Builders of small assembly machines need a pneumatic parallel gripper. Its two fingers pick up machined parts, from outside or from inside, and hold them while an arm moves them at up to 2 g. The builders already own mounting plates, jaws and position switches of one common pattern, and the gripper must fit them. It works in clean, dry workshops and should never need regreasing.

We make pneumatic components. We have general machining, grinding, presswork, moulding and assembly in house. Outside suppliers cover castings, forgings, sintered parts, extrusions, gears, heat treatment, coatings and catalogue parts.

| Item | Target or limit |
|---|---|
| Volume | 2,000 a year |
| Works cost | at most 90 euros |
| Force per finger at 0.5 MPa, 9.5 mm below the tip | 158 N closing, 193 N opening |
| Payload | 1.6 kg, jaw friction 0.2 |
| Travel per finger | 11 mm |
| Gap between jaw faces | 48 mm open, 26 mm closed |
| Air | dry, filtered, up to 0.7 MPa |
| Outside load on a finger | 343 N toward the rear; 6 N m about the line of travel |
| Rate | 60 cycles a minute |
| Surroundings | -10 to 60 °C |
| Size, open | 110 mm along the travel, 45 mm thick, 125 mm high |
| Mass | at most 850 g |

Fixed interfaces, with heights from the rear face:

| Place | Sizes |
|---|---|
| Rear | recess 34 H9, 4 deep; two M6 on one diagonal of a 46 x 26 mm rectangle; 5 H9 pin hole on a third corner |
| Front and back | two M6, 46 apart, at 40 mm; M5 bolts must also pass right through |
| Right side | two M6, 26 apart, at 48 mm |
| Left side | two M5 air ports |
| Jaws | two M6 per finger, 14 apart, the first 6 mm below the tip |
| Switches | magnetic, 4 mm round, slid in from an end |

The designer's answer:

**What the forces ask for**

At 2 g the payload pulls with 1.6 x 3 x 9.81 = 47 N. Two jaws at friction 0.2 hold 2 x 0.2 x 158 = 63 N, so the closing force suffices if I reach it. At 0.7 MPa the opening force grows to 193 x 1.4 = 270 N per finger, and this is the main load on the guide. If one finger is blocked while the other runs free, the blocked side takes the piston's whole push. The drive must survive that.

**Turning one piston into two fingers**

The rear recess suggests a cylinder along the gripper's axis. I compare three drives.

- Two cross pistons with racks and a pinion need 25 mm bores, since 20 mm gives only 157 N before friction. They double the bores and seals and add gear teeth, which works against the cost limit.
- A 45 degree wedge on one piston passes (1 - 0.1)/(1 + 0.1) = 82 % of the force at friction 0.1. A steeper wedge with a longer stroke wins the force back. The grip would still depend on the grease, and the wedge would need hard faces on a light piston.
- Two bell-crank levers slide only at a pivot, a roller and a tip. I take these.

The lever arms are 20 mm to the piston's axis and 18.05 mm to the finger. A piston stroke of 12.8 mm swings each lever 17.7 degrees either side of the middle and moves each finger 11 mm. The force is lowest at mid-stroke, where a finger moves 18.05/20 = 0.902 mm for each millimetre of piston.

**Closing sets the bore**

The rod takes area from the closing side. With an estimated 20 N of seal drag and 5 % lost in the levers, closing needs 2 x 0.902 x 158/0.95 + 20 = 320 N. At 0.5 MPa that is 640 mm2, plus 154 mm2 for a 14 mm rod, which makes a bore of 31.8 mm. I choose 32 mm. A 25 mm bore pulls with only about 168 N, and a 40 mm piston can't enter through the 34 mm recess.

The 32 mm bore pushes with 402 N and pulls with 325 N. At mid-stroke that leaves about 201 N opening and 161 N closing per finger.

**A guide that doesn't eat the grip**

The grip point lies about 28 mm above the slide. Within 110 mm of width, a plain finger base can be 44 mm long at most, with its reactions about 29 mm apart. Friction would take 2 x 0.1 x 28/29 = 19 % of the grip, and I have under 2 % to spare. So the fingers run on balls.

For 11 mm of travel the balls needn't recirculate. Each finger has two rows of seven 4 mm balls. A row moves half as far as its finger, so the base needs 28 + 5.5 = 33.5 mm of track; it has 34.6 mm. The tracks are gothic arches touched at 45 degrees, so one row takes load up, down and sideways.

The lever tip pushes up to 2.3 mm below the balls' centres. At the ends of the travel 0.7 MPa can give 360 N at the grip point, so the tilting moment is 360 x 29.8 = 10,730 N mm. An end ball 12 mm from the row's middle carries 10,730 x 12/896 = 144 N upright, or about 203 N on its 45 degree flank (896 mm2 is the sum of the squared distances of all 14 balls).

Guide and fingers are stainless steel 420 at 54 HRC. The guide is milled from flat bar, hardened and ground. The fingers are investment cast, because cutting the T shape from bar would waste about half of it, 4,000 times a year. Stamped stainless plates close the ends of the rows.

**Levers that pass each other**

Both forks grip one 4 mm needle roller in the rod. Each fork is 2.9 mm thick and lies to one side of the middle, so the two pass in a 7.4 mm slot, and one lever shape serves both sides.

When one lever takes the whole 563 N push at 0.7 MPa, its 5.5 mm neck sees 688 N at 5.55 mm, about 234 MPa. The root of the fork's gap is worse, at an estimated 460 MPa, still to be tested. Hence hardened 420 again, investment cast and ground at pivot, fork and tip. The levers turn on 4.97 mm hardened shafts, which set screws lock under the guide.

**One extrusion for the housing**

The switches need four undercut grooves along the body, and a channel in each narrow side saves about 30 g. Milled from block, these are long cuts. Extruded in 6063-T6 they cost almost nothing, and about 750 kg a year justifies a die. The bore, lever slot and holes are then machined.

The body is 60 x 40 x 67 mm. The thinnest wall round the pressurised bore, beside a switch groove, is 2.65 mm, and 0.7 x 17/2.65 gives 4.5 MPa. Hard anodising makes the bore and rod hole the running surfaces, without liner or bush.

The piston is turned from 6061-T6 and hard anodised. It carries the seal and a ring magnet for the switches. A urethane bumper ends the opening stroke, and a boss meets the cap at the end of closing. The turned cap sits between a shoulder and a circlip, ahead of the customer's 4 mm recess.

**Air, switches and bought parts**

Both ports are in the left side, at 11 and 32 mm from the rear. Each reaches its chamber through a 2 mm drilling that the piston seal never crosses. There are no cables inside; hoses, valves and switches belong to the machine.

Seals, magnet, balls, roller, circlip, dowels and screws are bought. Nitrile seals and a lithium grease fit for -20 to 100 °C cover the temperature range.

**Putting it together**

1. The rod seal goes into the body, then the complete piston from the rear.
2. The levers slide in from the sides, forks over the roller. Shafts, set screws and dowels follow.
3. The fingers are loaded with balls in the guide, on the bench.
4. The guide is lowered over the lever tips onto the dowels and takes four M4 bolts.
5. The cap with its O-ring and the circlip close the rear.

To change the piston seal, this runs backwards, but the fingers and balls stay in the guide and the dowels in the body.

**Check against the brief**

- Closing and opening force: 161 and 201 N worked out at the weakest point of the stroke; to be tested, as closing has under 2 % in hand. If it falls short of 158 N, the rod must get thinner.
- Payload: 63 N of hold against 47 N; met if the closing force is.
- Travel and gap: met, 11 mm, and 48 to 26 mm.
- 0.7 MPa: the walls are lightly stressed, at 4.5 MPa against a yield of about 170 MPa; the fork roots are to be tested.
- Outside loads: 343 N puts about 52 N on the worst ball contact and 6 N m about 100 N. On top of the 203 N from gripping that makes about 350 N, plus the ball preload; to be tested for dents.
- Rate: at 120 mm/s two strokes take 0.21 s of each second; to be tested with the valve.
- Temperature and life without regreasing: materials suit; to be tested.
- Size: met, 97.1 x 40 x 113 mm over the screw heads, within 110 x 45 x 125 mm.
- Mass: met, 715 g by design; a sum of the pieces comes nearer 740 g, still under 850 g.
- Interfaces: the listed holes, threads and grooves are drawn to size. Whether the magnet trips the builders' switches is to be tested; if not, it must be stronger.
- Volume: the processes suit 2,000 a year.
- Cost: not costed; suppliers' prices and shop times must be added up against the 90 euros before release. The single bore, extrusion, cast fingers, common lever and non-recirculating balls serve it.

I accept two of these weak spots, the missing wipers and the picked balls; the others stay open:

- The grip is lost with the air, and an arm at 2 g can then throw a 1.6 kg part at someone. So the manual calls for a pilot-operated check valve with a hand release at each port used to grip, and for an arm that stops when the supply fails. These valves belong to the machine, like the others, and the gripper keeps its plain M5 ports. How long the trapped air holds outside and inside grips is still to be tested, and must be stated in the manual before release.
- The ball tracks have no wipers, so the gripper suits clean places only.
- Fully closed, the rod bears on only about 1.4 mm of its hole; wear there must be tested before release, and if it shows, the hole needs a longer land on the piston's side of the seal.
- A rigid part held off centre can put about 400 N on an end ball, so users need some give in the jaws or the arm. The builders must be asked whether theirs have it, and the dent test must cover this load.
- Ball preload depends on picking graded balls for each finger.

design.py (build123d, millimetres) builds the pieces and their assembly, and ends with product, the parts list, where each made piece names the folder of its shop programs. Its other words: bodies: what moves as one, the first standing still; joins: how the copies of a body hold; joints: a tree, each at 0 in the pose drawn; flexible: thin and springy; stops: copies that meet at the end of a range; loops: pins that close a linkage; couples: gears, screws, belts and cables; order: each copy with the way it comes from, and how far; show: about six seconds of the product at work; along: threaded on before the wire is fixed; yearly: how many are made in a year; spec: the ratings, loads, sizes and flows of such a product; drives: what moves each axis; tools: tool points with their payload.

FILE: design.py
"""Pneumatic parallel gripper, 32 mm bore, double acting, with a ball guide."""
import math

from build123d import *


BASE = (Align.CENTER, Align.CENTER, Align.MIN)
SIDES = (-1, 1)
EDGE = 0.3  # broken edges
ROOT_R = 0.5  # inside corners of hardened pieces
DRILL_POINT = 140
PITCH = {2.5: 0.45, 4: 0.7, 5: 0.8, 6: 1.0}  # ISO metric coarse
TAP_DRILL = {2.5: 2.05, 4: 3.3, 5: 4.2, 6: 5.1}
MOUTH = 0.3  # chamfer at a tapped or reamed hole

# Body: an extrusion
BODY_W, BODY_T, BODY_L, BODY_R = 60, 40, 67, 1
CHANNEL_W, CHANNEL_DEPTH = 13, 10.3  # along each narrow face; its floor clears the mounting screws
SWITCH_X, SWITCH_MOUTH = 12.5, 3
SWITCH_D, SWITCH_DEPTH = 4.2, 2.2  # C-slot for 4 mm round cylinder switches
PROFILE_R = 0.4
SLOT_W, SLOT_Z = 14.2, 45  # lever slot and its floor

# Cylinder
BORE_D, BORE_LEAD = 32, 0.4
LEAD_ANGLE = 30  # of the lead-in at the mouth of each bore
RAMP, RAMP_ANGLE = 0.35, 20  # the gentler lead-ins on the rod and behind the circlip groove
ROD_HOLE_D = 14
STROKE = 12.8
RECESS_D, RECESS_DEPTH = 34, 4  # locating recess 34 H9 in the rear face
CLIP_GROOVE_D, CLIP_GROOVE_W = 36, 1.6  # for a DIN 472 circlip 34 x 1.5
CLIP_T, CLIP_B, CLIP_LUG, CLIP_HOLE, CLIP_GAP = 1.5, 3.3, 5.4, 2.5, 6.6
ROD_SEAL_D, ROD_SEAL_H = 19, 2.8
ROD_GROOVE_Z, ROD_GROOVE_W = 37.5, 3.2
LIP = 0.25  # a free lip stands so far past the face that it seals
RAMP_L = RAMP / math.tan(math.radians(RAMP_ANGLE))
CLIP_GROOVE_TOP = RECESS_DEPTH + CLIP_GROOVE_W

# Rear cap
CAP_D, CAP_T = RECESS_D - 0.1, 4.8
CAP_PLAY = 0.2  # to the shoulder, so that the circlip always finds its groove; the air holds the cap on the circlip
CAP_GROOVE_D, CAP_GROOVE_W = 31.6, 2
ORING_BORE, ORING_CORD = 31, 1.5
CAP_Z = RECESS_DEPTH + CLIP_T
SHOULDER_Z = CAP_Z + CAP_T + CAP_PLAY

# Piston, measured from its stop boss
PISTON_D, ROD_D = BORE_D - 0.15, ROD_HOLE_D - 0.1
BOSS_D, BOSS_H = 14, 0.7
LAND, HEAD_TOP = 1.5, 11.2
SEAL_GROOVE_D, SEAL_GROOVE_W = 24, 3.2
SEAL_W, SEAL_WAIST, SEAL_SQUEEZE = 3, 1.8, 0.45
MAGNET_D, MAGNET_BORE, MAGNET_T = 30, 24, 3  # air from the closing port passes round it
MAGNET_GROOVE_W, MAGNET_SPLIT = 3.2, 0.5
BUMPER_D, NECK_D, BUMPER_T = 22, 13, 1.5
ROD_SLOT_W, ROD_SLOT_DEPTH, ROD_LEAD = 7.4, 12.2, 0.5
ROD_END_D = ROD_D - 2 * RAMP  # the slotted end passes the rod seal's free lip without touching it
ROLLER_D, ROLLER_L, ROLLER_CROWN = 4, 13.8, 0.55
ROLLER_HOLE_D, ROLLER_FROM_END = 4.05, 4  # a slip fit, 0.025 once anodised; the walls of the lever slot keep the roller in
SEAL_GROOVE_Z = BOSS_H + LAND
MAGNET_Z = SEAL_GROOVE_Z + SEAL_GROOVE_W + LAND
PISTON_Z = CAP_Z + CAP_T + STROKE
BORE_TOP = PISTON_Z + HEAD_TOP + BUMPER_T

# Mounting faces and air ports
MOUNT_M, MOUNT_X, MOUNT_Y = 6, 23, 13  # M6 x 1
FACE_HOLE_Z = 40  # broad faces, tapped into the channels for 13 mm of screw; M5 bolts pass right through
SIDE_HOLE_Z, SIDE_THREAD = 48, 11.5  # right narrow face, for 10 mm of screw
REAR_THREAD = 14.5  # for 13 mm of screw
PIN_HOLE_D, PIN_HOLE_DEPTH = 5, 5  # 5 H9, clocks the gripper on its rear face
PORT_M, PORT_THREAD, PASSAGE_D = 5, 5.5, 2  # M5 x 0.8 pneumatic ports in the left narrow face
OPEN_PORT, CLOSE_PORT = (-MOUNT_Y, 11), (MOUNT_Y, 32)  # y and z
PASSAGE_DEPTH = 23
REAR_HOLES = [(s * MOUNT_X, -s * MOUNT_Y) for s in SIDES]
PIN_HOLE = (MOUNT_X, MOUNT_Y)

# Guide
GUIDE_L, GUIDE_H = 97, 12
WAY_W, WAY_FLOOR = 18, 5  # the channel that the fingers run in
RELIEF_W, RELIEF_DEPTH = 16, 1  # along the underside; it clears the forks
WINDOW_W = 9  # for the lever tips
BALL_D, BALLS = 4, 7  # each row
TRACK_Z = 76
ARCH_R, CONTACT_ANGLE = 0.53 * BALL_D, 45  # gothic arch: a ball touches two flanks of each track, without play
ARCH_LIP_R = 0.2  # where a flank meets the wall
GREASE_W, GREASE_DEPTH = 1.5, 0.3  # the groove between two flanks; its depth counts from the ball
TRACK_MOUTH = 0.5  # lead-in for the balls at both ends of each track
BOLT_M, BOLT_L, BOLT_X, BOLT_Y = 4, 16, 26, 15.5
BOLT_HEAD_D, BOLT_HEAD_H, BOLT_KEY = 7, 4, 3  # ISO 4762
BOLT_HOLE_D, BOLT_THREAD = 4.5, 10
COUNTERBORE_D, COUNTERBORE_DEPTH, COUNTERBORE_MOUTH = 7.5, 4.4, 0.2
DOWEL_D, DOWEL_L, DOWEL_IN_BODY = 4, 10, 6
DOWEL_TIGHT_D, DOWEL_SLIP_D, DOWEL_SLIP_DEPTH = 3.98, 4.05, 4.5
BOLTS = [(i * BOLT_X, j * BOLT_Y) for i in SIDES for j in SIDES]
DOWELS = [(s * 16, s * MOUNT_Y) for s in SIDES]

# Fingers
HEIGHT, GAP_OPEN, TRAVEL = 113, 48, 11
POST_W, FINGER_T, FOOT_L = 12, 15, 34.6
FINGER_Z, FOOT_H = 72.5, 11
JAW_M, JAW_FROM_TIP, JAW_PITCH = 6, 6, 14  # M6 x 1 for the jaws
SOCKET_D, SOCKET_DEPTH = 8, 8
FINGER_H = HEIGHT - FINGER_Z
FINGER_X = (GAP_OPEN + POST_W) / 2
TRACK_Y, TRACK_H = (WAY_W + FINGER_T) / 4, TRACK_Z - FINGER_Z
JAW_HOLES = [FINGER_H - JAW_FROM_TIP - k * JAW_PITCH for k in range(2)]
GRIP_Z = FINGER_Z + FOOT_H + 20  # the forces are rated here

# Ball stopper plates and their screws
PLATE_T, PLATE_INSET, PLATE_R = 1, 0.2, 0.6
PLATE_HOLE_D, PLATE_SINK_D = 3.8, 5
EAR_Y, EAR_TIP, EAR_ROOT = 9.8, 0.7, 2.2  # an ear's reach, and its half heights
SCREW_M, SCREW_L, SCREW_Y, SCREW_H, SCREW_THREAD = 2.5, 6, 3.5, 7, 5.5
SCREW_HEAD_D, SCREW_RIM = 4.7, 0.4  # ISO 7046
SCREW_MOUTH = (PLATE_HOLE_D - SCREW_M) / 2  # the finger's countersink clears the head's cone, so that the head bears on the plate
SCREW_PROUD = SCREW_RIM - (PLATE_SINK_D - SCREW_HEAD_D) / 2  # the closed fingers' screw heads stay 0.9 apart

# Lever shafts
SHAFT_X, SHAFT_Z, SHAFT_HOLE_D = 20, 56.5, 5
SHAFT_D, SHAFT_L = SHAFT_HOLE_D - 0.03, BODY_T - 0.4
SET_M, SET_L, SET_KEY = 4, 6, 2  # ISO 4026, under the guide
SET_SCREWS = [(s * SHAFT_X, -s * 11.5) for s in SIDES]

# Levers
SWING = math.degrees(math.atan(STROKE / 2 / SHAFT_X))  # each way from mid-stroke
TIP_ARM = TRAVEL / 2 / math.sin(math.radians(SWING))
LEVER_T, HUB_D, HUB_L, LEVER_R = 6.6, 11, SLOT_W - 0.2, 2
HUB_BOSS_D = 9
ARM_H, ARM_TOP_W, TIP_NECK_D, TIP_D = 12.5, 6.6, 5.5, SOCKET_D - 0.04
FORK_L, FORK_GAP, FORK_ROOT, FORK_R = 23, ROLLER_D + 0.04, 19.7, 1.5
FORK_W, FORK_KNEE, FORK_TIP_W = 10.4, 18, 8  # one prong bears the whole push when the other finger runs free; the tips taper to clear the guide
FORK_STEP, FORK_OFFSET = 15, 0.4  # past the step the fork lies to one side, so that the two forks pass
SOCKET_X = SHAFT_X + TRAVEL / 2 - FINGER_X  # from the middle of the post
ROLLER_Z = SHAFT_Z + STROKE / 2
ROLLER_H = ROLLER_Z - PISTON_Z
PISTON_L = ROLLER_H + ROLLER_FROM_END

# Air: 402 N out and 325 N back at the rated pressure; 223 N and 180 N on each finger at mid-stroke, before friction
RATED_MPA, HIGHEST_MPA = 0.5, 0.7
OPENING_FORCE, CLOSING_FORCE = 193, 158  # rated, for each finger
AXIAL_LOAD, ROLL_MOMENT = 343, 6000  # permitted on a finger, N and N mm
PUSH_AREA = math.pi / 4 * BORE_D**2
PULL_AREA = PUSH_AREA - math.pi / 4 * ROD_HOLE_D**2


def point_length(d):
    """The length of a drill's point."""
    return d / 2 / math.tan(math.radians(DRILL_POINT / 2))


def lead_length(step):
    """The length of a seal's lead-in that rises by step on the radius."""
    return step / math.tan(math.radians(LEAD_ANGLE))


def core_depth(m, thread):
    """A blind hole is drilled three pitches deeper than its thread."""
    return thread + 3 * PITCH[m]


def pilot(d, depth):
    """Diameter and depth of the drilling under a blind reamed hole."""
    return round(d - 0.2, 1), depth + 0.8


def turned(outline):
    """The solid that an outline of (radius, z) sweeps about Z."""
    with BuildPart() as solid:
        with BuildSketch(Plane.XZ):
            with BuildLine():
                Polyline(outline, close=True)
            make_face()
        revolve(axis=Axis.Z)
    return solid.part


def mouth(d, size=MOUTH):
    """The countersink that chamfers a hole or track which runs in along +Z."""
    return turned([(0, 0), (d / 2 + size, 0), (0, d / 2 + size)])


def blind_hole(d, depth, drill, drilled):
    """A hole along +Z: chamfer, full diameter, the drilling under it and the drill's point."""
    return turned([(0, 0), (d / 2 + MOUTH, 0), (d / 2, MOUTH), (d / 2, depth), (drill / 2, depth), (drill / 2, drilled), (0, drilled + point_length(drill))])


def tapped_hole(m, thread):
    return blind_hole(m, thread, TAP_DRILL[m], core_depth(m, thread))


def reamed_hole(d, depth):
    return blind_hole(d, depth, *pilot(d, depth))


def into(way, *points):
    """Places on a face, with +Z pointing into the metal."""
    return [Plane(origin=p, z_dir=way).location for p in points]


def body_profile():
    """The section of the extrusion."""
    with BuildSketch() as profile:
        RectangleRounded(BODY_W, BODY_T, BODY_R)
        with GridLocations(BODY_W, 0, 2, 1):
            Rectangle(2 * CHANNEL_DEPTH, CHANNEL_W, mode=Mode.SUBTRACT)
        fillet(profile.vertices().filter_by_position(Axis.Y, -CHANNEL_W, CHANNEL_W), PROFILE_R)
        with GridLocations(2 * SWITCH_X, BODY_T - 2 * SWITCH_DEPTH, 2, 2):
            Circle(SWITCH_D / 2, mode=Mode.SUBTRACT)
        with GridLocations(2 * SWITCH_X, BODY_T, 2, 2):
            Rectangle(SWITCH_MOUTH, 2 * SWITCH_DEPTH, mode=Mode.SUBTRACT)
        lips = [v for v in profile.vertices() if math.isclose(abs(v.Y), BODY_T / 2) and abs(abs(v.X) - SWITCH_X) < SWITCH_MOUTH]
        fillet(lips, PROFILE_R)
    return profile.sketch


def make_body():
    """Origin: the middle of the rear face."""
    recess, bore, rod = RECESS_D / 2, BORE_D / 2, ROD_HOLE_D / 2
    cylinder = [(0, 0), (recess + BORE_LEAD, 0), (recess, lead_length(BORE_LEAD)), (recess, CLIP_GROOVE_TOP),
                (recess + RAMP, CLIP_GROOVE_TOP), (recess, CLIP_GROOVE_TOP + RAMP_L), (recess, SHOULDER_Z),
                (bore + BORE_LEAD, SHOULDER_Z), (bore, SHOULDER_Z + lead_length(BORE_LEAD)), (bore, BORE_TOP),
                (rod + MOUTH, BORE_TOP), (rod, BORE_TOP + lead_length(MOUTH)), (rod, SLOT_Z), (0, SLOT_Z)]
    with BuildPart() as body:
        extrude(body_profile(), amount=BODY_L)
        with Locations((0, 0, SLOT_Z)):  # lever slot
            Box(BODY_W, SLOT_W, BODY_L, align=BASE, mode=Mode.SUBTRACT)
        add(turned(cylinder), mode=Mode.SUBTRACT)
        with Locations((0, 0, RECESS_DEPTH)):  # circlip groove
            Cylinder(CLIP_GROOVE_D / 2, CLIP_GROOVE_W, align=BASE, mode=Mode.SUBTRACT)
        with Locations((0, 0, ROD_GROOVE_Z)):  # rod seal groove
            Cylinder(ROD_SEAL_D / 2, ROD_GROOVE_W, align=BASE, mode=Mode.SUBTRACT)
        # broad faces: lever shafts and through mounting
        with BuildSketch(Plane.XZ):
            with Locations(*[(s * SHAFT_X, SHAFT_Z) for s in SIDES]):
                Circle(SHAFT_HOLE_D / 2)
            with Locations(*[(s * MOUNT_X, FACE_HOLE_Z) for s in SIDES]):
                Circle(MOUNT_M / 2)
        extrude(amount=BODY_T, both=True, mode=Mode.SUBTRACT)
        for face in SIDES:
            with Locations(*into((0, -face, 0), *[(s * SHAFT_X, face * BODY_T / 2, SHAFT_Z) for s in SIDES])):
                add(mouth(SHAFT_HOLE_D), mode=Mode.SUBTRACT)
            with Locations(*into((0, -face, 0), *[(s * MOUNT_X, face * BODY_T / 2, FACE_HOLE_Z) for s in SIDES])):
                add(mouth(MOUNT_M), mode=Mode.SUBTRACT)
        # right narrow face: mounting threads
        with Locations(*into((-1, 0, 0), *[(BODY_W / 2, s * MOUNT_Y, SIDE_HOLE_Z) for s in SIDES])):
            add(tapped_hole(MOUNT_M, SIDE_THREAD), mode=Mode.SUBTRACT)
        # left narrow face: air ports and their passages
        with Locations(*into((1, 0, 0), (-BODY_W / 2, *OPEN_PORT), (-BODY_W / 2, *CLOSE_PORT))):
            add(tapped_hole(PORT_M, PORT_THREAD), mode=Mode.SUBTRACT)
            Cylinder(PASSAGE_D / 2, PASSAGE_DEPTH, align=BASE, mode=Mode.SUBTRACT)
        # rear face: mounting threads and pin hole
        with Locations(*REAR_HOLES):
            add(tapped_hole(MOUNT_M, REAR_THREAD), mode=Mode.SUBTRACT)
        with Locations(PIN_HOLE):
            add(reamed_hole(PIN_HOLE_D, PIN_HOLE_DEPTH), mode=Mode.SUBTRACT)
        # guide face: bolts, dowels and the shafts' set screws
        with Locations(*into((0, 0, -1), *[(*p, BODY_L) for p in BOLTS])):
            add(tapped_hole(BOLT_M, BOLT_THREAD), mode=Mode.SUBTRACT)
        with Locations(*into((0, 0, -1), *[(*p, BODY_L) for p in DOWELS])):
            add(reamed_hole(DOWEL_TIGHT_D, DOWEL_IN_BODY), mode=Mode.SUBTRACT)
        with Locations(*into((0, 0, -1), *[(*p, BODY_L) for p in SET_SCREWS])):
            Cylinder(SET_M / 2, BODY_L - SHAFT_Z, align=BASE, mode=Mode.SUBTRACT)
            add(mouth(SET_M), mode=Mode.SUBTRACT)
    return body.part


def gothic_arch(stock=0):
    """The section of one track about its balls' centre, with +X into the metal. Each flank's centre lies beyond the ball's, on the line of contact."""
    wall = WAY_W / 2 - TRACK_Y - stock
    with BuildSketch() as arch:
        for s, mode in zip(SIDES, (Mode.ADD, Mode.INTERSECT)):
            with PolarLocations(ARCH_R - BALL_D / 2, 1, 180 + s * CONTACT_ANGLE):
                Circle(ARCH_R - stock, mode=mode)
        with Locations((wall, 0)):  # the air in front of the wall
            Rectangle(BALL_D, BALL_D + 2 * ARCH_LIP_R, align=(Align.MAX, Align.CENTER))
        lips = arch.vertices().filter_by(lambda v: math.isclose(v.X, wall) and abs(v.Y) < BALL_D / 2)
        fillet(lips, ARCH_LIP_R + stock)
        RectangleRounded(BALL_D + 2 * GREASE_DEPTH, GREASE_W, ARCH_LIP_R)
        split(bisect_by=Plane.YZ)
    return arch.sketch


def track_pair(height, way, stock=0):
    """The section of two ball tracks at that height, sunk outward (way 1) or inward (-1)."""
    with BuildSketch(Plane.YZ) as tracks:
        with Locations(*[Pos(s * TRACK_Y, height) * Rot(Z=90 - 90 * s * way) for s in SIDES]):
            add(gothic_arch(stock))
    return tracks.sketch


def track_ends(length, height):
    return [place for end in SIDES for place in into((-end, 0, 0), *[(end * length / 2, s * TRACK_Y, height) for s in SIDES])]


def make_guide():
    """Origin: the middle of the face that lies on the body."""
    with BuildPart() as guide:
        Box(GUIDE_L, BODY_T, GUIDE_H, align=BASE)
        chamfer(guide.edges().filter_by(Axis.Z), 2 * EDGE)
        chamfer(guide.edges().filter_by(Plane.XY), EDGE)
        with BuildSketch(Plane.YZ):  # channel and relief
            with Locations((0, WAY_FLOOR)):
                RectangleRounded(WAY_W, GUIDE_H, ROOT_R, align=(Align.CENTER, Align.MIN))
            with Locations(*[(s * WAY_W / 2, GUIDE_H) for s in SIDES]):  # its broken edges
                RegularPolygon(EDGE, 4)
            RectangleRounded(RELIEF_W, 2 * RELIEF_DEPTH, ROOT_R)
        extrude(amount=GUIDE_L, both=True, mode=Mode.SUBTRACT)
        extrude(track_pair(TRACK_Z - BODY_L, 1), amount=GUIDE_L, both=True, mode=Mode.SUBTRACT)
        with Locations(*track_ends(GUIDE_L, TRACK_Z - BODY_L)):
            add(mouth(BALL_D, TRACK_MOUTH), mode=Mode.SUBTRACT)
        with BuildSketch():  # lever windows
            with GridLocations(2 * SHAFT_X, 0, 2, 1):
                SlotCenterToCenter(TRAVEL, WINDOW_W)
        extrude(amount=WAY_FLOOR, mode=Mode.SUBTRACT)
        with Locations(*[(*p, GUIDE_H) for p in BOLTS]):
            CounterBoreHole(BOLT_HOLE_D / 2, COUNTERBORE_D / 2, COUNTERBORE_DEPTH)
        with Locations(*into((0, 0, -1), *[(*p, GUIDE_H) for p in BOLTS])):
            add(mouth(COUNTERBORE_D, COUNTERBORE_MOUTH), mode=Mode.SUBTRACT)
        with Locations(*DOWELS):
            add(reamed_hole(DOWEL_SLIP_D, DOWEL_SLIP_DEPTH), mode=Mode.SUBTRACT)
    return guide.part


def finger_profile():
    """The inverted T of foot and post."""
    with BuildSketch() as profile:
        Rectangle(FOOT_L, FOOT_H, align=(Align.CENTER, Align.MIN))
        Rectangle(POST_W, FINGER_H, align=(Align.CENTER, Align.MIN))
        fillet(profile.vertices().sort_by_distance((0, FOOT_H, 0))[:2], ROOT_R)
    return profile.sketch


def make_finger():
    """Origin: under the middle of the post; +X points outward."""
    with BuildPart() as finger:
        extrude(Plane.XZ * finger_profile(), amount=FINGER_T / 2, both=True)
        flanks = finger.faces().filter_by(Axis.Y).edges()
        chamfer(flanks + finger.edges().filter_by(Axis.Y).group_by(Axis.Z)[-1], EDGE)
        extrude(track_pair(TRACK_H, -1), amount=FOOT_L, both=True, mode=Mode.SUBTRACT)
        with Locations(*track_ends(FOOT_L, TRACK_H)):
            add(mouth(BALL_D, TRACK_MOUTH), mode=Mode.SUBTRACT)
        with Locations((SOCKET_X, 0)):  # socket for the lever's tip
            Cylinder(SOCKET_D / 2, SOCKET_DEPTH, align=BASE, mode=Mode.SUBTRACT)
            add(mouth(SOCKET_D), mode=Mode.SUBTRACT)
        fillet(finger.edges().filter_by(GeomType.CIRCLE).filter_by(lambda e: math.isclose(e.arc_center.Z, SOCKET_DEPTH)), ROOT_R)
        with BuildSketch(Plane.YZ):  # jaw threads
            with Locations(*[(0, h) for h in JAW_HOLES]):
                Circle(JAW_M / 2)
        extrude(amount=POST_W, both=True, mode=Mode.SUBTRACT)
        for end in SIDES:
            with Locations(*into((-end, 0, 0), *[(end * POST_W / 2, 0, h) for h in JAW_HOLES])):
                add(mouth(JAW_M), mode=Mode.SUBTRACT)
            with Locations(*into((-end, 0, 0), *[(end * FOOT_L / 2, s * SCREW_Y, SCREW_H) for s in SIDES])):
                add(tapped_hole(SCREW_M, SCREW_THREAD), mode=Mode.SUBTRACT)
                add(mouth(SCREW_M, SCREW_MOUTH), mode=Mode.SUBTRACT)
    return finger.part


def lever_profile():
    """The bell crank at mid-stroke: the fork arm along -X, the tip arm up."""
    upper = [(0, HUB_D / 2), (-FORK_KNEE, FORK_W / 2), (-FORK_L, FORK_TIP_W / 2)]
    with BuildSketch() as profile:
        Circle(HUB_D / 2)
        Polygon(*upper, *[(x, -y) for x, y in reversed(upper)], align=None)
        Polygon((HUB_D / 2, 0), (ARM_TOP_W / 2, ARM_H), (-ARM_TOP_W / 2, ARM_H), (-HUB_D / 2, 0), align=None)
        fillet(profile.vertices().sort_by_distance((-HUB_D / 2, HUB_D / 2, 0))[0], LEVER_R)
        fillet(profile.vertices().group_by(Axis.X)[0], FORK_R)
    return profile.sketch


def lever_blank(hub_l=HUB_L, tip_d=TIP_D):
    """The lever without its pivot hole and fork gap."""
    with BuildPart() as blank:
        extrude(Plane.XZ * lever_profile(), amount=LEVER_T / 2, both=True)
        with BuildSketch():  # the fork's step
            with Locations((-FORK_STEP, FORK_OFFSET)):
                RectangleRounded(FORK_L, LEVER_T, LEVER_R / 2, align=(Align.MAX, Align.MAX))
        extrude(amount=HUB_D, both=True, mode=Mode.SUBTRACT)
        Cylinder(HUB_BOSS_D / 2, hub_l, rotation=(90, 0, 0))
        with Locations((0, 0, ARM_H)):
            Cylinder(TIP_NECK_D / 2, TIP_ARM - ARM_H, align=BASE)
        rims = blank.edges().filter_by(GeomType.CIRCLE).filter_by(lambda e: e.is_closed)
        fillet([e for e in rims if math.isclose(abs(e.arc_center.Y), LEVER_T / 2) or math.isclose(e.arc_center.Z, ARM_H)], ROOT_R)
        with Locations((0, 0, TIP_ARM)):
            Sphere(tip_d / 2)
    return blank.part


def make_lever():
    """Origin: the middle of the pivot."""
    with BuildPart() as lever:
        add(lever_blank())
        with BuildSketch(Plane.XZ):
            Circle(SHAFT_HOLE_D / 2)
            SlotCenterPoint((-FORK_L, 0), (-FORK_ROOT, 0), FORK_GAP)
            with Locations((-FORK_L, 0)):  # lead-in for the roller
                RegularPolygon(FORK_GAP / 2 + MOUTH, 4)
        extrude(amount=HUB_L, both=True, mode=Mode.SUBTRACT)
        for face in SIDES:
            with Locations(*into((0, -face, 0), (0, face * HUB_L / 2, 0))):
                add(mouth(SHAFT_HOLE_D), mode=Mode.SUBTRACT)
    return lever.part


def make_lever_shaft():
    with BuildPart() as shaft:
        Cylinder(SHAFT_D / 2, SHAFT_L)
        chamfer(shaft.edges().filter_by(GeomType.CIRCLE), EDGE)
    return shaft.part


def piston_outline():
    """Radius and height from the stop boss to the rod's end, without the grooves."""
    head, rod, end, floor = PISTON_D / 2, ROD_D / 2, ROD_END_D / 2, PISTON_L - ROD_SLOT_DEPTH
    return [(BOSS_D / 2, 0), (BOSS_D / 2, BOSS_H), (head - EDGE, BOSS_H), (head, BOSS_H + EDGE), (head, MAGNET_Z),
            (MAGNET_D / 2, MAGNET_Z), (MAGNET_D / 2, HEAD_TOP - EDGE), (MAGNET_D / 2 - EDGE, HEAD_TOP),
            (rod, HEAD_TOP), (rod, floor - RAMP_L), (end, floor), (end, PISTON_L - lead_length(ROD_LEAD)), (end - ROD_LEAD, PISTON_L)]


PISTON_GROOVES = {"seal": (SEAL_GROOVE_Z, SEAL_GROOVE_W, SEAL_GROOVE_D), "magnet": (MAGNET_Z, MAGNET_GROOVE_W, MAGNET_BORE), "bumper": (HEAD_TOP, BUMPER_T, NECK_D)}


def make_piston():
    """Origin: the face of the stop boss."""
    with BuildPart() as piston:
        add(turned([(0, 0), *piston_outline(), (0, PISTON_L)]))
        for z, width, d in PISTON_GROOVES.values():
            with BuildSketch(Plane.XY.offset(z)):
                Circle(BORE_D / 2)
                Circle(d / 2, mode=Mode.SUBTRACT)
            extrude(amount=width, mode=Mode.SUBTRACT)
        with Locations((0, 0, PISTON_L - ROD_SLOT_DEPTH)):  # slot for both forks
            Box(BORE_D, ROD_SLOT_W, ROD_SLOT_DEPTH, align=BASE, mode=Mode.SUBTRACT)
        with Locations((0, 0, ROLLER_H)):
            Cylinder(ROLLER_HOLE_D / 2, BORE_D, rotation=(90, 0, 0), mode=Mode.SUBTRACT)
        with Locations(*into((0, 1, 0), (0, -ROD_D / 2, ROLLER_H))):
            add(mouth(ROLLER_HOLE_D, MOUTH + RAMP), mode=Mode.SUBTRACT)
    return piston.part


def make_cap():
    """Origin: the outer face."""
    with BuildPart() as cap:
        Cylinder(CAP_D / 2, CAP_T, align=BASE)
        chamfer(cap.edges().filter_by(GeomType.CIRCLE), EDGE)
        with BuildSketch(Plane.XY.offset(CAP_T / 2)):  # O-ring groove
            Circle(RECESS_D / 2)
            Circle(CAP_GROOVE_D / 2, mode=Mode.SUBTRACT)
        extrude(amount=CAP_GROOVE_W / 2, both=True, mode=Mode.SUBTRACT)
    return cap.part


def plate_outline():
    """The corners of a stopper plate; its ears reach into the guide's tracks."""
    half = [(FINGER_T / 2 - PLATE_R, PLATE_INSET), (EAR_Y, TRACK_H - EAR_TIP), (EAR_Y, TRACK_H + EAR_TIP),
            (FINGER_T / 2, TRACK_H + EAR_ROOT), (FINGER_T / 2, FOOT_H - PLATE_INSET)]
    return half + [(-x, y) for x, y in reversed(half)]


def make_stopper_plate():
    """Flat on XY; y is the height above the finger's underside."""
    with BuildPart() as plate:
        with BuildSketch() as flat:
            Polygon(*plate_outline(), align=None)
            fillet(flat.vertices(), PLATE_R)
        extrude(amount=PLATE_T)
        with Locations(*[(s * SCREW_Y, SCREW_H, PLATE_T) for s in SIDES]):
            CounterSinkHole(PLATE_HOLE_D / 2, PLATE_SINK_D / 2, counter_sink_angle=90)
    return plate.part


def flat_ring(d, bore, thickness):
    with BuildPart() as ring:
        Cylinder(d / 2, thickness, align=BASE)
        Hole(bore / 2)
    return ring.part


def make_bumper():
    return flat_ring(BUMPER_D, NECK_D, BUMPER_T)


def make_magnet():
    """Split, so that it opens over the piston's land."""
    with BuildPart() as magnet:
        add(flat_ring(MAGNET_D, MAGNET_BORE, MAGNET_T))
        Box(MAGNET_SPLIT, MAGNET_D, MAGNET_T, align=(Align.CENTER, Align.MIN, Align.MIN), mode=Mode.SUBTRACT)
    return magnet.part


def make_piston_seal():
    """Double acting, with a waist and one sealing bead; free size, middle plane at z = 0."""
    inner, outer = SEAL_GROOVE_D / 2, BORE_D / 2 + SEAL_SQUEEZE
    step = (outer - inner) / 5
    half = [(inner, SEAL_W / 3), (inner + step, SEAL_W / 2), (inner + 2 * step, SEAL_WAIST / 2), (inner + 3 * step, SEAL_W / 2), (outer, SEAL_W / 8)]
    return turned([(r, -z) for r, z in half] + half[::-1])


def make_rod_seal():
    """U-cup at its free size: the heel at z = 0, the lips toward -Z."""
    inner, outer, h = ROD_HOLE_D / 2, ROD_SEAL_D / 2, ROD_SEAL_H
    middle = (inner + outer) / 2
    return turned([(inner, 0), (inner, -h / 2), (inner - LIP, -h + LIP), (inner + 2 * LIP, -h), (middle, -h / 2),
                   (outer - 2 * LIP, -h), (outer + LIP, -h + LIP), (outer, -h / 2), (outer, 0)])


def make_cap_o_ring():
    with BuildPart() as ring:
        Torus((ORING_BORE + ORING_CORD) / 2, ORING_CORD / 2)
    return ring.part


def make_circlip():
    """DIN 472, sprung into its groove, with the gap at -Y."""
    outer = CLIP_GROOVE_D / 2
    reach, across = outer - CLIP_LUG + CLIP_HOLE, CLIP_GAP / 2 + CLIP_HOLE
    turn = math.asin(across / reach)
    with BuildPart() as ring:
        with BuildSketch() as flat:
            Circle(outer + CLIP_B)
            with Locations((0, -0.2 * CLIP_B)):  # the ring thins toward its lugs
                Circle(outer - 0.8 * CLIP_B, mode=Mode.SUBTRACT)
            with Locations(Rot(Z=math.degrees(turn)) * Pos(-CLIP_GAP / 4, -outer)):
                Rectangle(2 * CLIP_HOLE + CLIP_GAP / 2, 2 * CLIP_LUG)
            mirror(about=Plane.YZ)
            Circle(outer, mode=Mode.INTERSECT)
            Rectangle(CLIP_GAP, 2 * outer, align=(Align.CENTER, Align.MAX), mode=Mode.SUBTRACT)
            fillet(flat.vertices(), 0.2 * CLIP_B)
            with Locations(*[(s * across, -reach * math.cos(turn)) for s in SIDES]):  # for the pliers
                Circle(CLIP_HOLE / 2, mode=Mode.SUBTRACT)
        extrude(amount=CLIP_T)
    return ring.part


def make_needle_roller():
    """DIN 5402-3 form A: its round ends stay inside the rod's diameter."""
    r, end = ROLLER_D / 2, ROLLER_L / 2
    with BuildPart() as roller:
        with BuildSketch(Plane.XZ):
            with BuildLine():
                for s in SIDES:
                    TangentArc((0, s * end), (r, s * (end - ROLLER_CROWN)), tangent=(1, 0))
                Line((r, ROLLER_CROWN - end), (r, end - ROLLER_CROWN))
                Line((0, -end), (0, end))
            make_face()
        revolve(axis=Axis.Z)
    return roller.part


def make_ball():
    with BuildPart() as ball:
        Sphere(BALL_D / 2)
    return ball.part


def make_dowel():
    with BuildPart() as dowel:
        Cylinder(DOWEL_D / 2, DOWEL_L, align=BASE)
        chamfer(dowel.edges().filter_by(GeomType.CIRCLE), DOWEL_D / 10)
    return dowel.part


def shank(m, length):
    """A screw's thread from z = 0 down, with its chamfered tip."""
    with BuildPart() as thread:
        Cylinder(m / 2, length, align=(Align.CENTER, Align.CENTER, Align.MAX))
        chamfer(thread.edges().sort_by(Axis.Z)[0], 0.12 * m)
    return thread.part


def make_guide_bolt():
    with BuildPart() as bolt:
        Cylinder(BOLT_HEAD_D / 2, BOLT_HEAD_H, align=BASE)
        fillet(bolt.edges().sort_by(Axis.Z)[-1], BOLT_M / 8)
        add(shank(BOLT_M, BOLT_L))
        with BuildSketch(Plane.XY.offset(BOLT_HEAD_H)):
            RegularPolygon(BOLT_KEY / 2, 6, major_radius=False)
        extrude(amount=-0.55 * BOLT_M, mode=Mode.SUBTRACT)
        with Locations(*into((0, 0, -1), (0, 0, BOLT_HEAD_H))):
            add(mouth(BOLT_KEY), mode=Mode.SUBTRACT)
    return bolt.part


def make_set_screw():
    with BuildPart() as screw:
        add(shank(SET_M, SET_L))
        with BuildSketch():
            RegularPolygon(SET_KEY / 2, 6, major_radius=False)
        extrude(amount=-SET_KEY, mode=Mode.SUBTRACT)
    return screw.part


def make_stopper_screw():
    """Countersunk, with a cross recess. Origin: the top of the head."""
    head, cone = SCREW_HEAD_D / 2, (SCREW_HEAD_D - SCREW_M) / 2
    with BuildPart() as screw:
        add(turned([(0, 0), (head, 0), (head, -SCREW_RIM), (SCREW_M / 2, -SCREW_RIM - cone), (0, -SCREW_RIM - cone)]))
        add(shank(SCREW_M, SCREW_L))
        for plane in (Plane.XZ, Plane.YZ):
            with BuildSketch(plane):
                RegularPolygon(0.6 * SCREW_M, 4)
            extrude(amount=0.12 * SCREW_M, both=True, mode=Mode.SUBTRACT)
    return screw.part


# Places. Copy 1 of a pair is the left one: the right one, turned half round about the bore.
HANDS = [Rot(Z=180), Rot(Z=0)]
LEVER_PLACES = [hand * Pos(SHAFT_X, 0, SHAFT_Z) * Rot(Y=SWING) for hand in HANDS]
FINGER_PLACES = [hand * Pos(FINGER_X, 0, FINGER_Z) for hand in HANDS]
PLATE_PLACES = [finger * end * Plane.YZ.offset(FOOT_L / 2).location for finger in FINGER_PLACES for end in HANDS]  # inner, outer
SCREW_PLACES = [plate * Pos(s * SCREW_Y, SCREW_H, PLATE_T + SCREW_PROUD) for plate in PLATE_PLACES for s in SIDES]
ROW_X = FINGER_X - TRAVEL / 4  # a row of balls goes half as far as its finger
BALL_PLACES = [hand * Pos(ROW_X + (k - (BALLS - 1) / 2) * BALL_D, s * TRACK_Y, TRACK_Z) for hand in HANDS for k in range(BALLS) for s in SIDES]

COS, SIN = math.cos(math.radians(SWING)), math.sin(math.radians(SWING))
PAIR = [("left", 1, -1), ("right", 2, 1)]  # name, copy, and the way outward along X
UP, DOWN = [0, 0, 1], [0, 0, -1]


def batch(piece, size, number):
    """The names of a piece's copies in its numbered batch of that size."""
    return [f"{piece}-{size * (number - 1) + k + 1}" for k in range(size)]


def plate_steps(number, way):
    return [{"put": [f"Stopper plate-{number}"], "from": [way, 0, 0], "travel": 10},
            {"put": batch("Stopper screw", 2, number), "from": [way, 0, 0], "travel": 10}]


def finger_steps(side, n, out):
    """A finger with its inner plate slides into the guide. The loading nest's shouldered pin rises through the lever window into the socket,
    and holds the finger centred at track height. Two tubes feed the balls in pairs; the grease keeps them in until the outer plate is on."""
    return [{"group": f"{side} finger", "steps": [{"put": [f"Finger-{n}"]}, *plate_steps(2 * n - 1, -out)]},
            {"put": [f"@{side} finger"], "from": [out, 0, 0], "travel": 45},
            *[{"put": batch("Ball", 2, BALLS * (n - 1) + k + 1), "from": [out, 0, 0], "travel": 40} for k in range(BALLS)],
            *plate_steps(2 * n, out)]


HARD_STAINLESS = "stainless steel 420"  # its high-carbon grade for ball rails, X46Cr13 (1.4034)
TRACK_HRC = 54
GREASE = "lithium soap grease NLGI 2, mineral base, fit for NBR and urethane, -20 to 100 C"
GROUND = "#8b898b satin stainless steel"

product = {
    "name": "Pneumatic parallel gripper, 32 mm bore",
    "yearly": 2000,
    "pieces": {
        "Body": {"folder": "body", "material": "aluminium 6063-T6", "finish": "clear hard anodised aluminium"},
        "Guide": {"folder": "guide", "material": HARD_STAINLESS, "finish": GROUND},
        "Finger": {"folder": "finger", "material": HARD_STAINLESS, "finish": GROUND},
        "Lever": {"folder": "lever", "material": HARD_STAINLESS, "finish": GROUND},
        "Lever shaft": {"folder": "lever_shaft", "material": HARD_STAINLESS, "finish": GROUND},
        "Piston": {"folder": "piston", "material": "aluminium 6061-T6", "finish": "grey hard anodised aluminium"},
        "Cap": {"folder": "cap", "material": "aluminium 6061-T6", "finish": "clear anodised aluminium"},
        "Stopper plate": {"folder": "stopper_plate", "material": "stainless steel 304", "finish": GROUND},
        "Bumper": {"folder": "bumper", "material": "rubber", "finish": "#d9b56a rubber"},  # urethane rubber
        "Magnet": {"bought": "cylinder piston magnet ring 30 x 24 x 3, split, rubber-bonded ferrite", "material": "rubber NBR with ferrite", "finish": "dark brown rubber", "grams": 2.8},
        "Piston seal": {"bought": "pneumatic piston seal 32 x 24 x 3, double acting, NBR, 10 bar", "material": "rubber NBR", "finish": "black rubber", "grams": 1.1},
        "Rod seal": {"bought": "pneumatic rod seal 14 x 19 x 2.8, NBR u-cup, 10 bar", "material": "rubber NBR", "finish": "black rubber", "grams": 0.4},
        "Cap O-ring": {"bought": "ORING 31x1.5", "material": "rubber NBR"},
        "Circlip": {"bought": "bore circlip DIN 472 34 x 1.5, groove 36 x 1.6", "material": "spring steel", "finish": "nickel", "grams": 3.1, "flexible": True},
        "Needle roller": {"bought": "needle roller DIN 5402-3 NRA 4 x 13.8", "material": "hardened bearing steel 100Cr6, 60 HRC", "finish": "ground steel", "grams": 1.3},
        "Ball": {"bought": "BALL 4"},  # grade G10, picked in steps of 0.002 for each finger, to a preload of 0.002 to 0.004
        "Dowel": {"bought": "ISO2338 4x10", "finish": "stainless steel"},
        "Guide bolt": {"bought": "ISO4762 M4x16", "finish": "stainless steel"},
        "Set screw": {"bought": "ISO4026 M4x6"},
        "Stopper screw": {"bought": "countersunk screw ISO 7046 M2.5 x 6, cross recess, A2", "material": "stainless steel 304", "finish": "stainless steel", "grams": 0.3,
                          "threads": [{"male": True, "d": SCREW_M, "pitch": PITCH[SCREW_M], "from": [0, 0, 0], "to": [0, 0, -SCREW_L]}]},
    },
    "bodies": {
        "frame": ["Body-1", "Guide-1"],
        "piston": ["Piston-1", "Piston seal-1", "Magnet-1", "Bumper-1", "Needle roller-1"],
        **{f"{side} lever": [f"Lever-{n}"] for side, n, out in PAIR},
        **{f"{side} finger": [f"Finger-{n}", *batch("Stopper plate", 2, n), *batch("Stopper screw", 4, n)] for side, n, out in PAIR},
        **{f"{side} balls": batch("Ball", 2 * BALLS, n) for side, n, out in PAIR},
    },
    "joins": [["Dowel-1", "Body-1", "press"], ["Dowel-2", "Body-1", "press"]],
    "joints": [
        {"name": "piston", "type": "slide", "on": "frame", "moves": "piston", "at": [0, 0, BORE_TOP], "axis": DOWN, "range": [0, STROKE]},
        *[{"name": f"{side} lever", "type": "hinge", "on": "frame", "moves": f"{side} lever", "at": [out * SHAFT_X, 0, SHAFT_Z],
           "axis": [0, -out, 0], "range": [0, 2 * SWING]} for side, n, out in PAIR],
        *[{"name": f"{side} finger", "type": "slide", "on": "frame", "moves": f"{side} finger", "at": [out * FINGER_X, 0, TRACK_Z],
           "axis": [-out, 0, 0], "range": [0, TRAVEL]} for side, n, out in PAIR],
        *[{"name": f"{side} balls", "type": "slide", "on": "frame", "moves": f"{side} balls", "at": [out * ROW_X, 0, TRACK_Z],
           "axis": [-out, 0, 0], "range": [0, TRAVEL / 2]} for side, n, out in PAIR],
    ],
    "stops": [{"joint": "piston", "at": 0, "between": ["Bumper-1", "Body-1"]}, {"joint": "piston", "at": STROKE, "between": ["Piston-1", "Cap-1"]}],
    "loops": [
        *[{"between": [f"{side} lever", "piston"], "type": "slot", "at": [0, 0, ROLLER_Z], "axis": [0, 1, 0], "along": [-out * COS, 0, SIN]} for side, n, out in PAIR],
        *[{"between": [f"{side} finger", f"{side} lever"], "type": "slot", "at": [out * (SHAFT_X + TIP_ARM * SIN), 0, SHAFT_Z + TIP_ARM * COS],
           "axis": [0, 1, 0], "along": UP} for side, n, out in PAIR],
    ],
    "couples": [{"follows": f"{side} balls", "drive": f"{side} finger", "ratio": 0.5, "friction": True,
                 "between": [batch("Ball", 2 * BALLS, n)[0], f"Finger-{n}"]} for side, n, out in PAIR],
    # The only supply is air, 0.1 to 0.7 MPa, at the two ports. Valve, hoses and switches belong to the machine that carries the gripper.
    # Rated and peak are the opening push at 0.5 and 0.7 MPa; closing, the rod leaves 325 and 455 N
    "drives": [{"joint": "piston", "by": ["Body-1", "Piston-1"], "rated": round(RATED_MPA * PUSH_AREA), "peak": round(HIGHEST_MPA * PUSH_AREA), "speed": 120}],
    # Both fingers carry the payload between them, by friction on the user's jaws
    "tools": [{"on": "Finger-2", "at": [GAP_OPEN / 2, 0, GRIP_Z], "payload_kg": 1.6}],
    # Greased for life; each face gets its film before its step of the order
    "lubrication": {"with": GREASE, "on": {
        "Body": "bore, rod hole, seal groove and recess", "Piston": "lands, seal groove, rod and roller hole",
        "Piston seal": "all over, waist filled", "Rod seal": "all over, cup filled", "Cap O-ring": "all over",
        "Needle roller": "all over", "Lever shaft": "journal", "Lever": "pivot hole, hub faces, fork gap and ball tip",
        "Guide": "tracks, grooves filled", "Finger": "tracks, grooves and socket floor", "Ball": "all over"}},
    "order": [
        {"put": ["Body-1"]},
        {"put": ["Rod seal-1"], "from": DOWN, "travel": 50},  # folded on its way; the other rings are sprung over their lands, the circlip squeezed
        {"group": "piston", "steps": [
            {"put": ["Piston-1"]},
            {"put": ["Piston seal-1"], "from": DOWN, "travel": 12},
            {"put": ["Magnet-1"], "from": UP, "travel": 45},
            {"put": ["Bumper-1"], "from": UP, "travel": 40},
            {"put": ["Needle roller-1"], "from": [0, -1, 0], "travel": 25}]},  # it sticks in its grease; the rod hole's lead-in centres it ahead of the seal
        {"put": ["@piston"], "from": DOWN, "travel": 75},
        *[{"put": [f"Lever-{n}"], "path": [[out * 6 * COS, 0, -6 * SIN], [out * 35, 0, 0]]} for side, n, out in PAIR],
        {"put": batch("Lever shaft", 2, 1), "from": [0, -1, 0], "travel": 45},
        {"put": batch("Set screw", 2, 1), "from": UP, "travel": 25},
        {"put": batch("Dowel", 2, 1), "from": UP, "travel": 25},
        {"group": "guide", "steps": [{"put": ["Guide-1"]}, *[step for hand in PAIR for step in finger_steps(*hand)]]},
        {"put": ["@guide"], "from": UP, "travel": 25},
        {"put": batch("Guide bolt", 4, 1), "from": UP, "travel": 60},
        {"group": "cap", "steps": [{"put": ["Cap-1"]}, {"put": ["Cap O-ring-1"], "from": UP, "travel": 10}]},
        {"put": ["@cap"], "from": DOWN, "travel": 20},
        {"put": ["Circlip-1"], "from": DOWN, "travel": 15},
    ],
    "show": [{"move": {"piston": to}, "seconds": seconds} for seconds in (1.5, 1, 0.5) for to in (STROKE, 0)],
    "spec": {
        "size": [GUIDE_L, BODY_T, HEIGHT],
        "grams": 715,
        "mates": [["Body-1", "M6"], ["Body-1", "M5"], ["Finger-1", "M6"], ["Finger-2", "M6"]],
        # each finger gets half of the piston's force
        "work": [{"drive": "piston", "by": "fluid", "out": f"{side} finger", "travel": TRAVEL, "newtons": force, "rated": round(RATED_MPA * area / 2)}
                 for side, n, out in PAIR for force, area in ((CLOSING_FORCE, PULL_AREA), (OPENING_FORCE, PUSH_AREA))],
        "loads": [{"in": "Body-1", "bar": 10 * HIGHEST_MPA},
                  *[{"on": f"Finger-{n}", "newtons": OPENING_FORCE * HIGHEST_MPA / RATED_MPA, "way": [-out, 0, 0], "at": [out * (FINGER_X + POST_W / 2), 0, GRIP_Z]} for side, n, out in PAIR],
                  {"on": "Finger-2", "newtons": AXIAL_LOAD, "way": DOWN, "at": [FINGER_X, 0, HEIGHT]},
                  {"on": "Finger-2", "newtons": round(ROLL_MOMENT / (GRIP_Z - TRACK_Z)), "way": [0, 1, 0], "at": [FINGER_X, -FINGER_T / 2, GRIP_Z]}],
        # each port fills and vents its own closed chamber; "out" is a point in that chamber
        "flows": [{"of": "air", "bar": 10 * HIGHEST_MPA, "in": [1 - BODY_W / 2, *OPEN_PORT], "out": [0, 0, SHOULDER_Z + STROKE / 2], "bore": 1.5},
                  {"of": "air", "bar": 10 * HIGHEST_MPA, "in": [1 - BODY_W / 2, *CLOSE_PORT], "out": [(BUMPER_D + BORE_D) / 4, 0, BORE_TOP - BUMPER_T / 2], "bore": 1.5}],
    },
}

if __name__ == "__main__":
    finger, lever, shaft, plate = make_finger(), make_lever(), make_lever_shaft(), make_stopper_plate()
    ball, dowel, bolt, set_screw, screw = make_ball(), make_dowel(), make_guide_bolt(), make_set_screw(), make_stopper_screw()
    assembly = Compound(children=[
        Location((0, 0, 0)) * make_body(),  # Body-1
        Location((0, 0, BODY_L)) * make_guide(),  # Guide-1
        Location((0, 0, PISTON_Z)) * make_piston(),  # Piston-1
        Location((0, 0, PISTON_Z + SEAL_GROOVE_Z + SEAL_GROOVE_W / 2)) * make_piston_seal(),  # Piston seal-1
        Location((0, 0, PISTON_Z + MAGNET_Z)) * make_magnet(),  # Magnet-1
        Location((0, 0, PISTON_Z + HEAD_TOP)) * make_bumper(),  # Bumper-1
        Location((0, 0, ROLLER_Z), (90, 0, 0)) * make_needle_roller(),  # Needle roller-1
        Location((0, 0, ROD_GROOVE_Z + ROD_GROOVE_W)) * make_rod_seal(),  # Rod seal-1
        Location((0, 0, CAP_Z)) * make_cap(),  # Cap-1
        Location((0, 0, CAP_Z + CAP_T / 2)) * make_cap_o_ring(),  # Cap O-ring-1
        Location((0, 0, RECESS_DEPTH)) * make_circlip(),  # Circlip-1
        *[place * lever for place in LEVER_PLACES],  # Lever
        *[Location((s * SHAFT_X, 0, SHAFT_Z), (90, 0, 0)) * shaft for s in SIDES],  # Lever shaft
        *[Location((*p, SHAFT_Z + SHAFT_D / 2 + SET_L)) * set_screw for p in SET_SCREWS],  # Set screw
        *[Location((*p, BODY_L - DOWEL_IN_BODY)) * dowel for p in DOWELS],  # Dowel
        *[Location((*p, BODY_L + GUIDE_H - COUNTERBORE_DEPTH)) * bolt for p in BOLTS],  # Guide bolt
        *[place * finger for place in FINGER_PLACES],  # Finger
        *[place * ball for place in BALL_PLACES],  # Ball
        *[place * plate for place in PLATE_PLACES],  # Stopper plate
        *[place * screw for place in SCREW_PLACES],  # Stopper screw
    ])
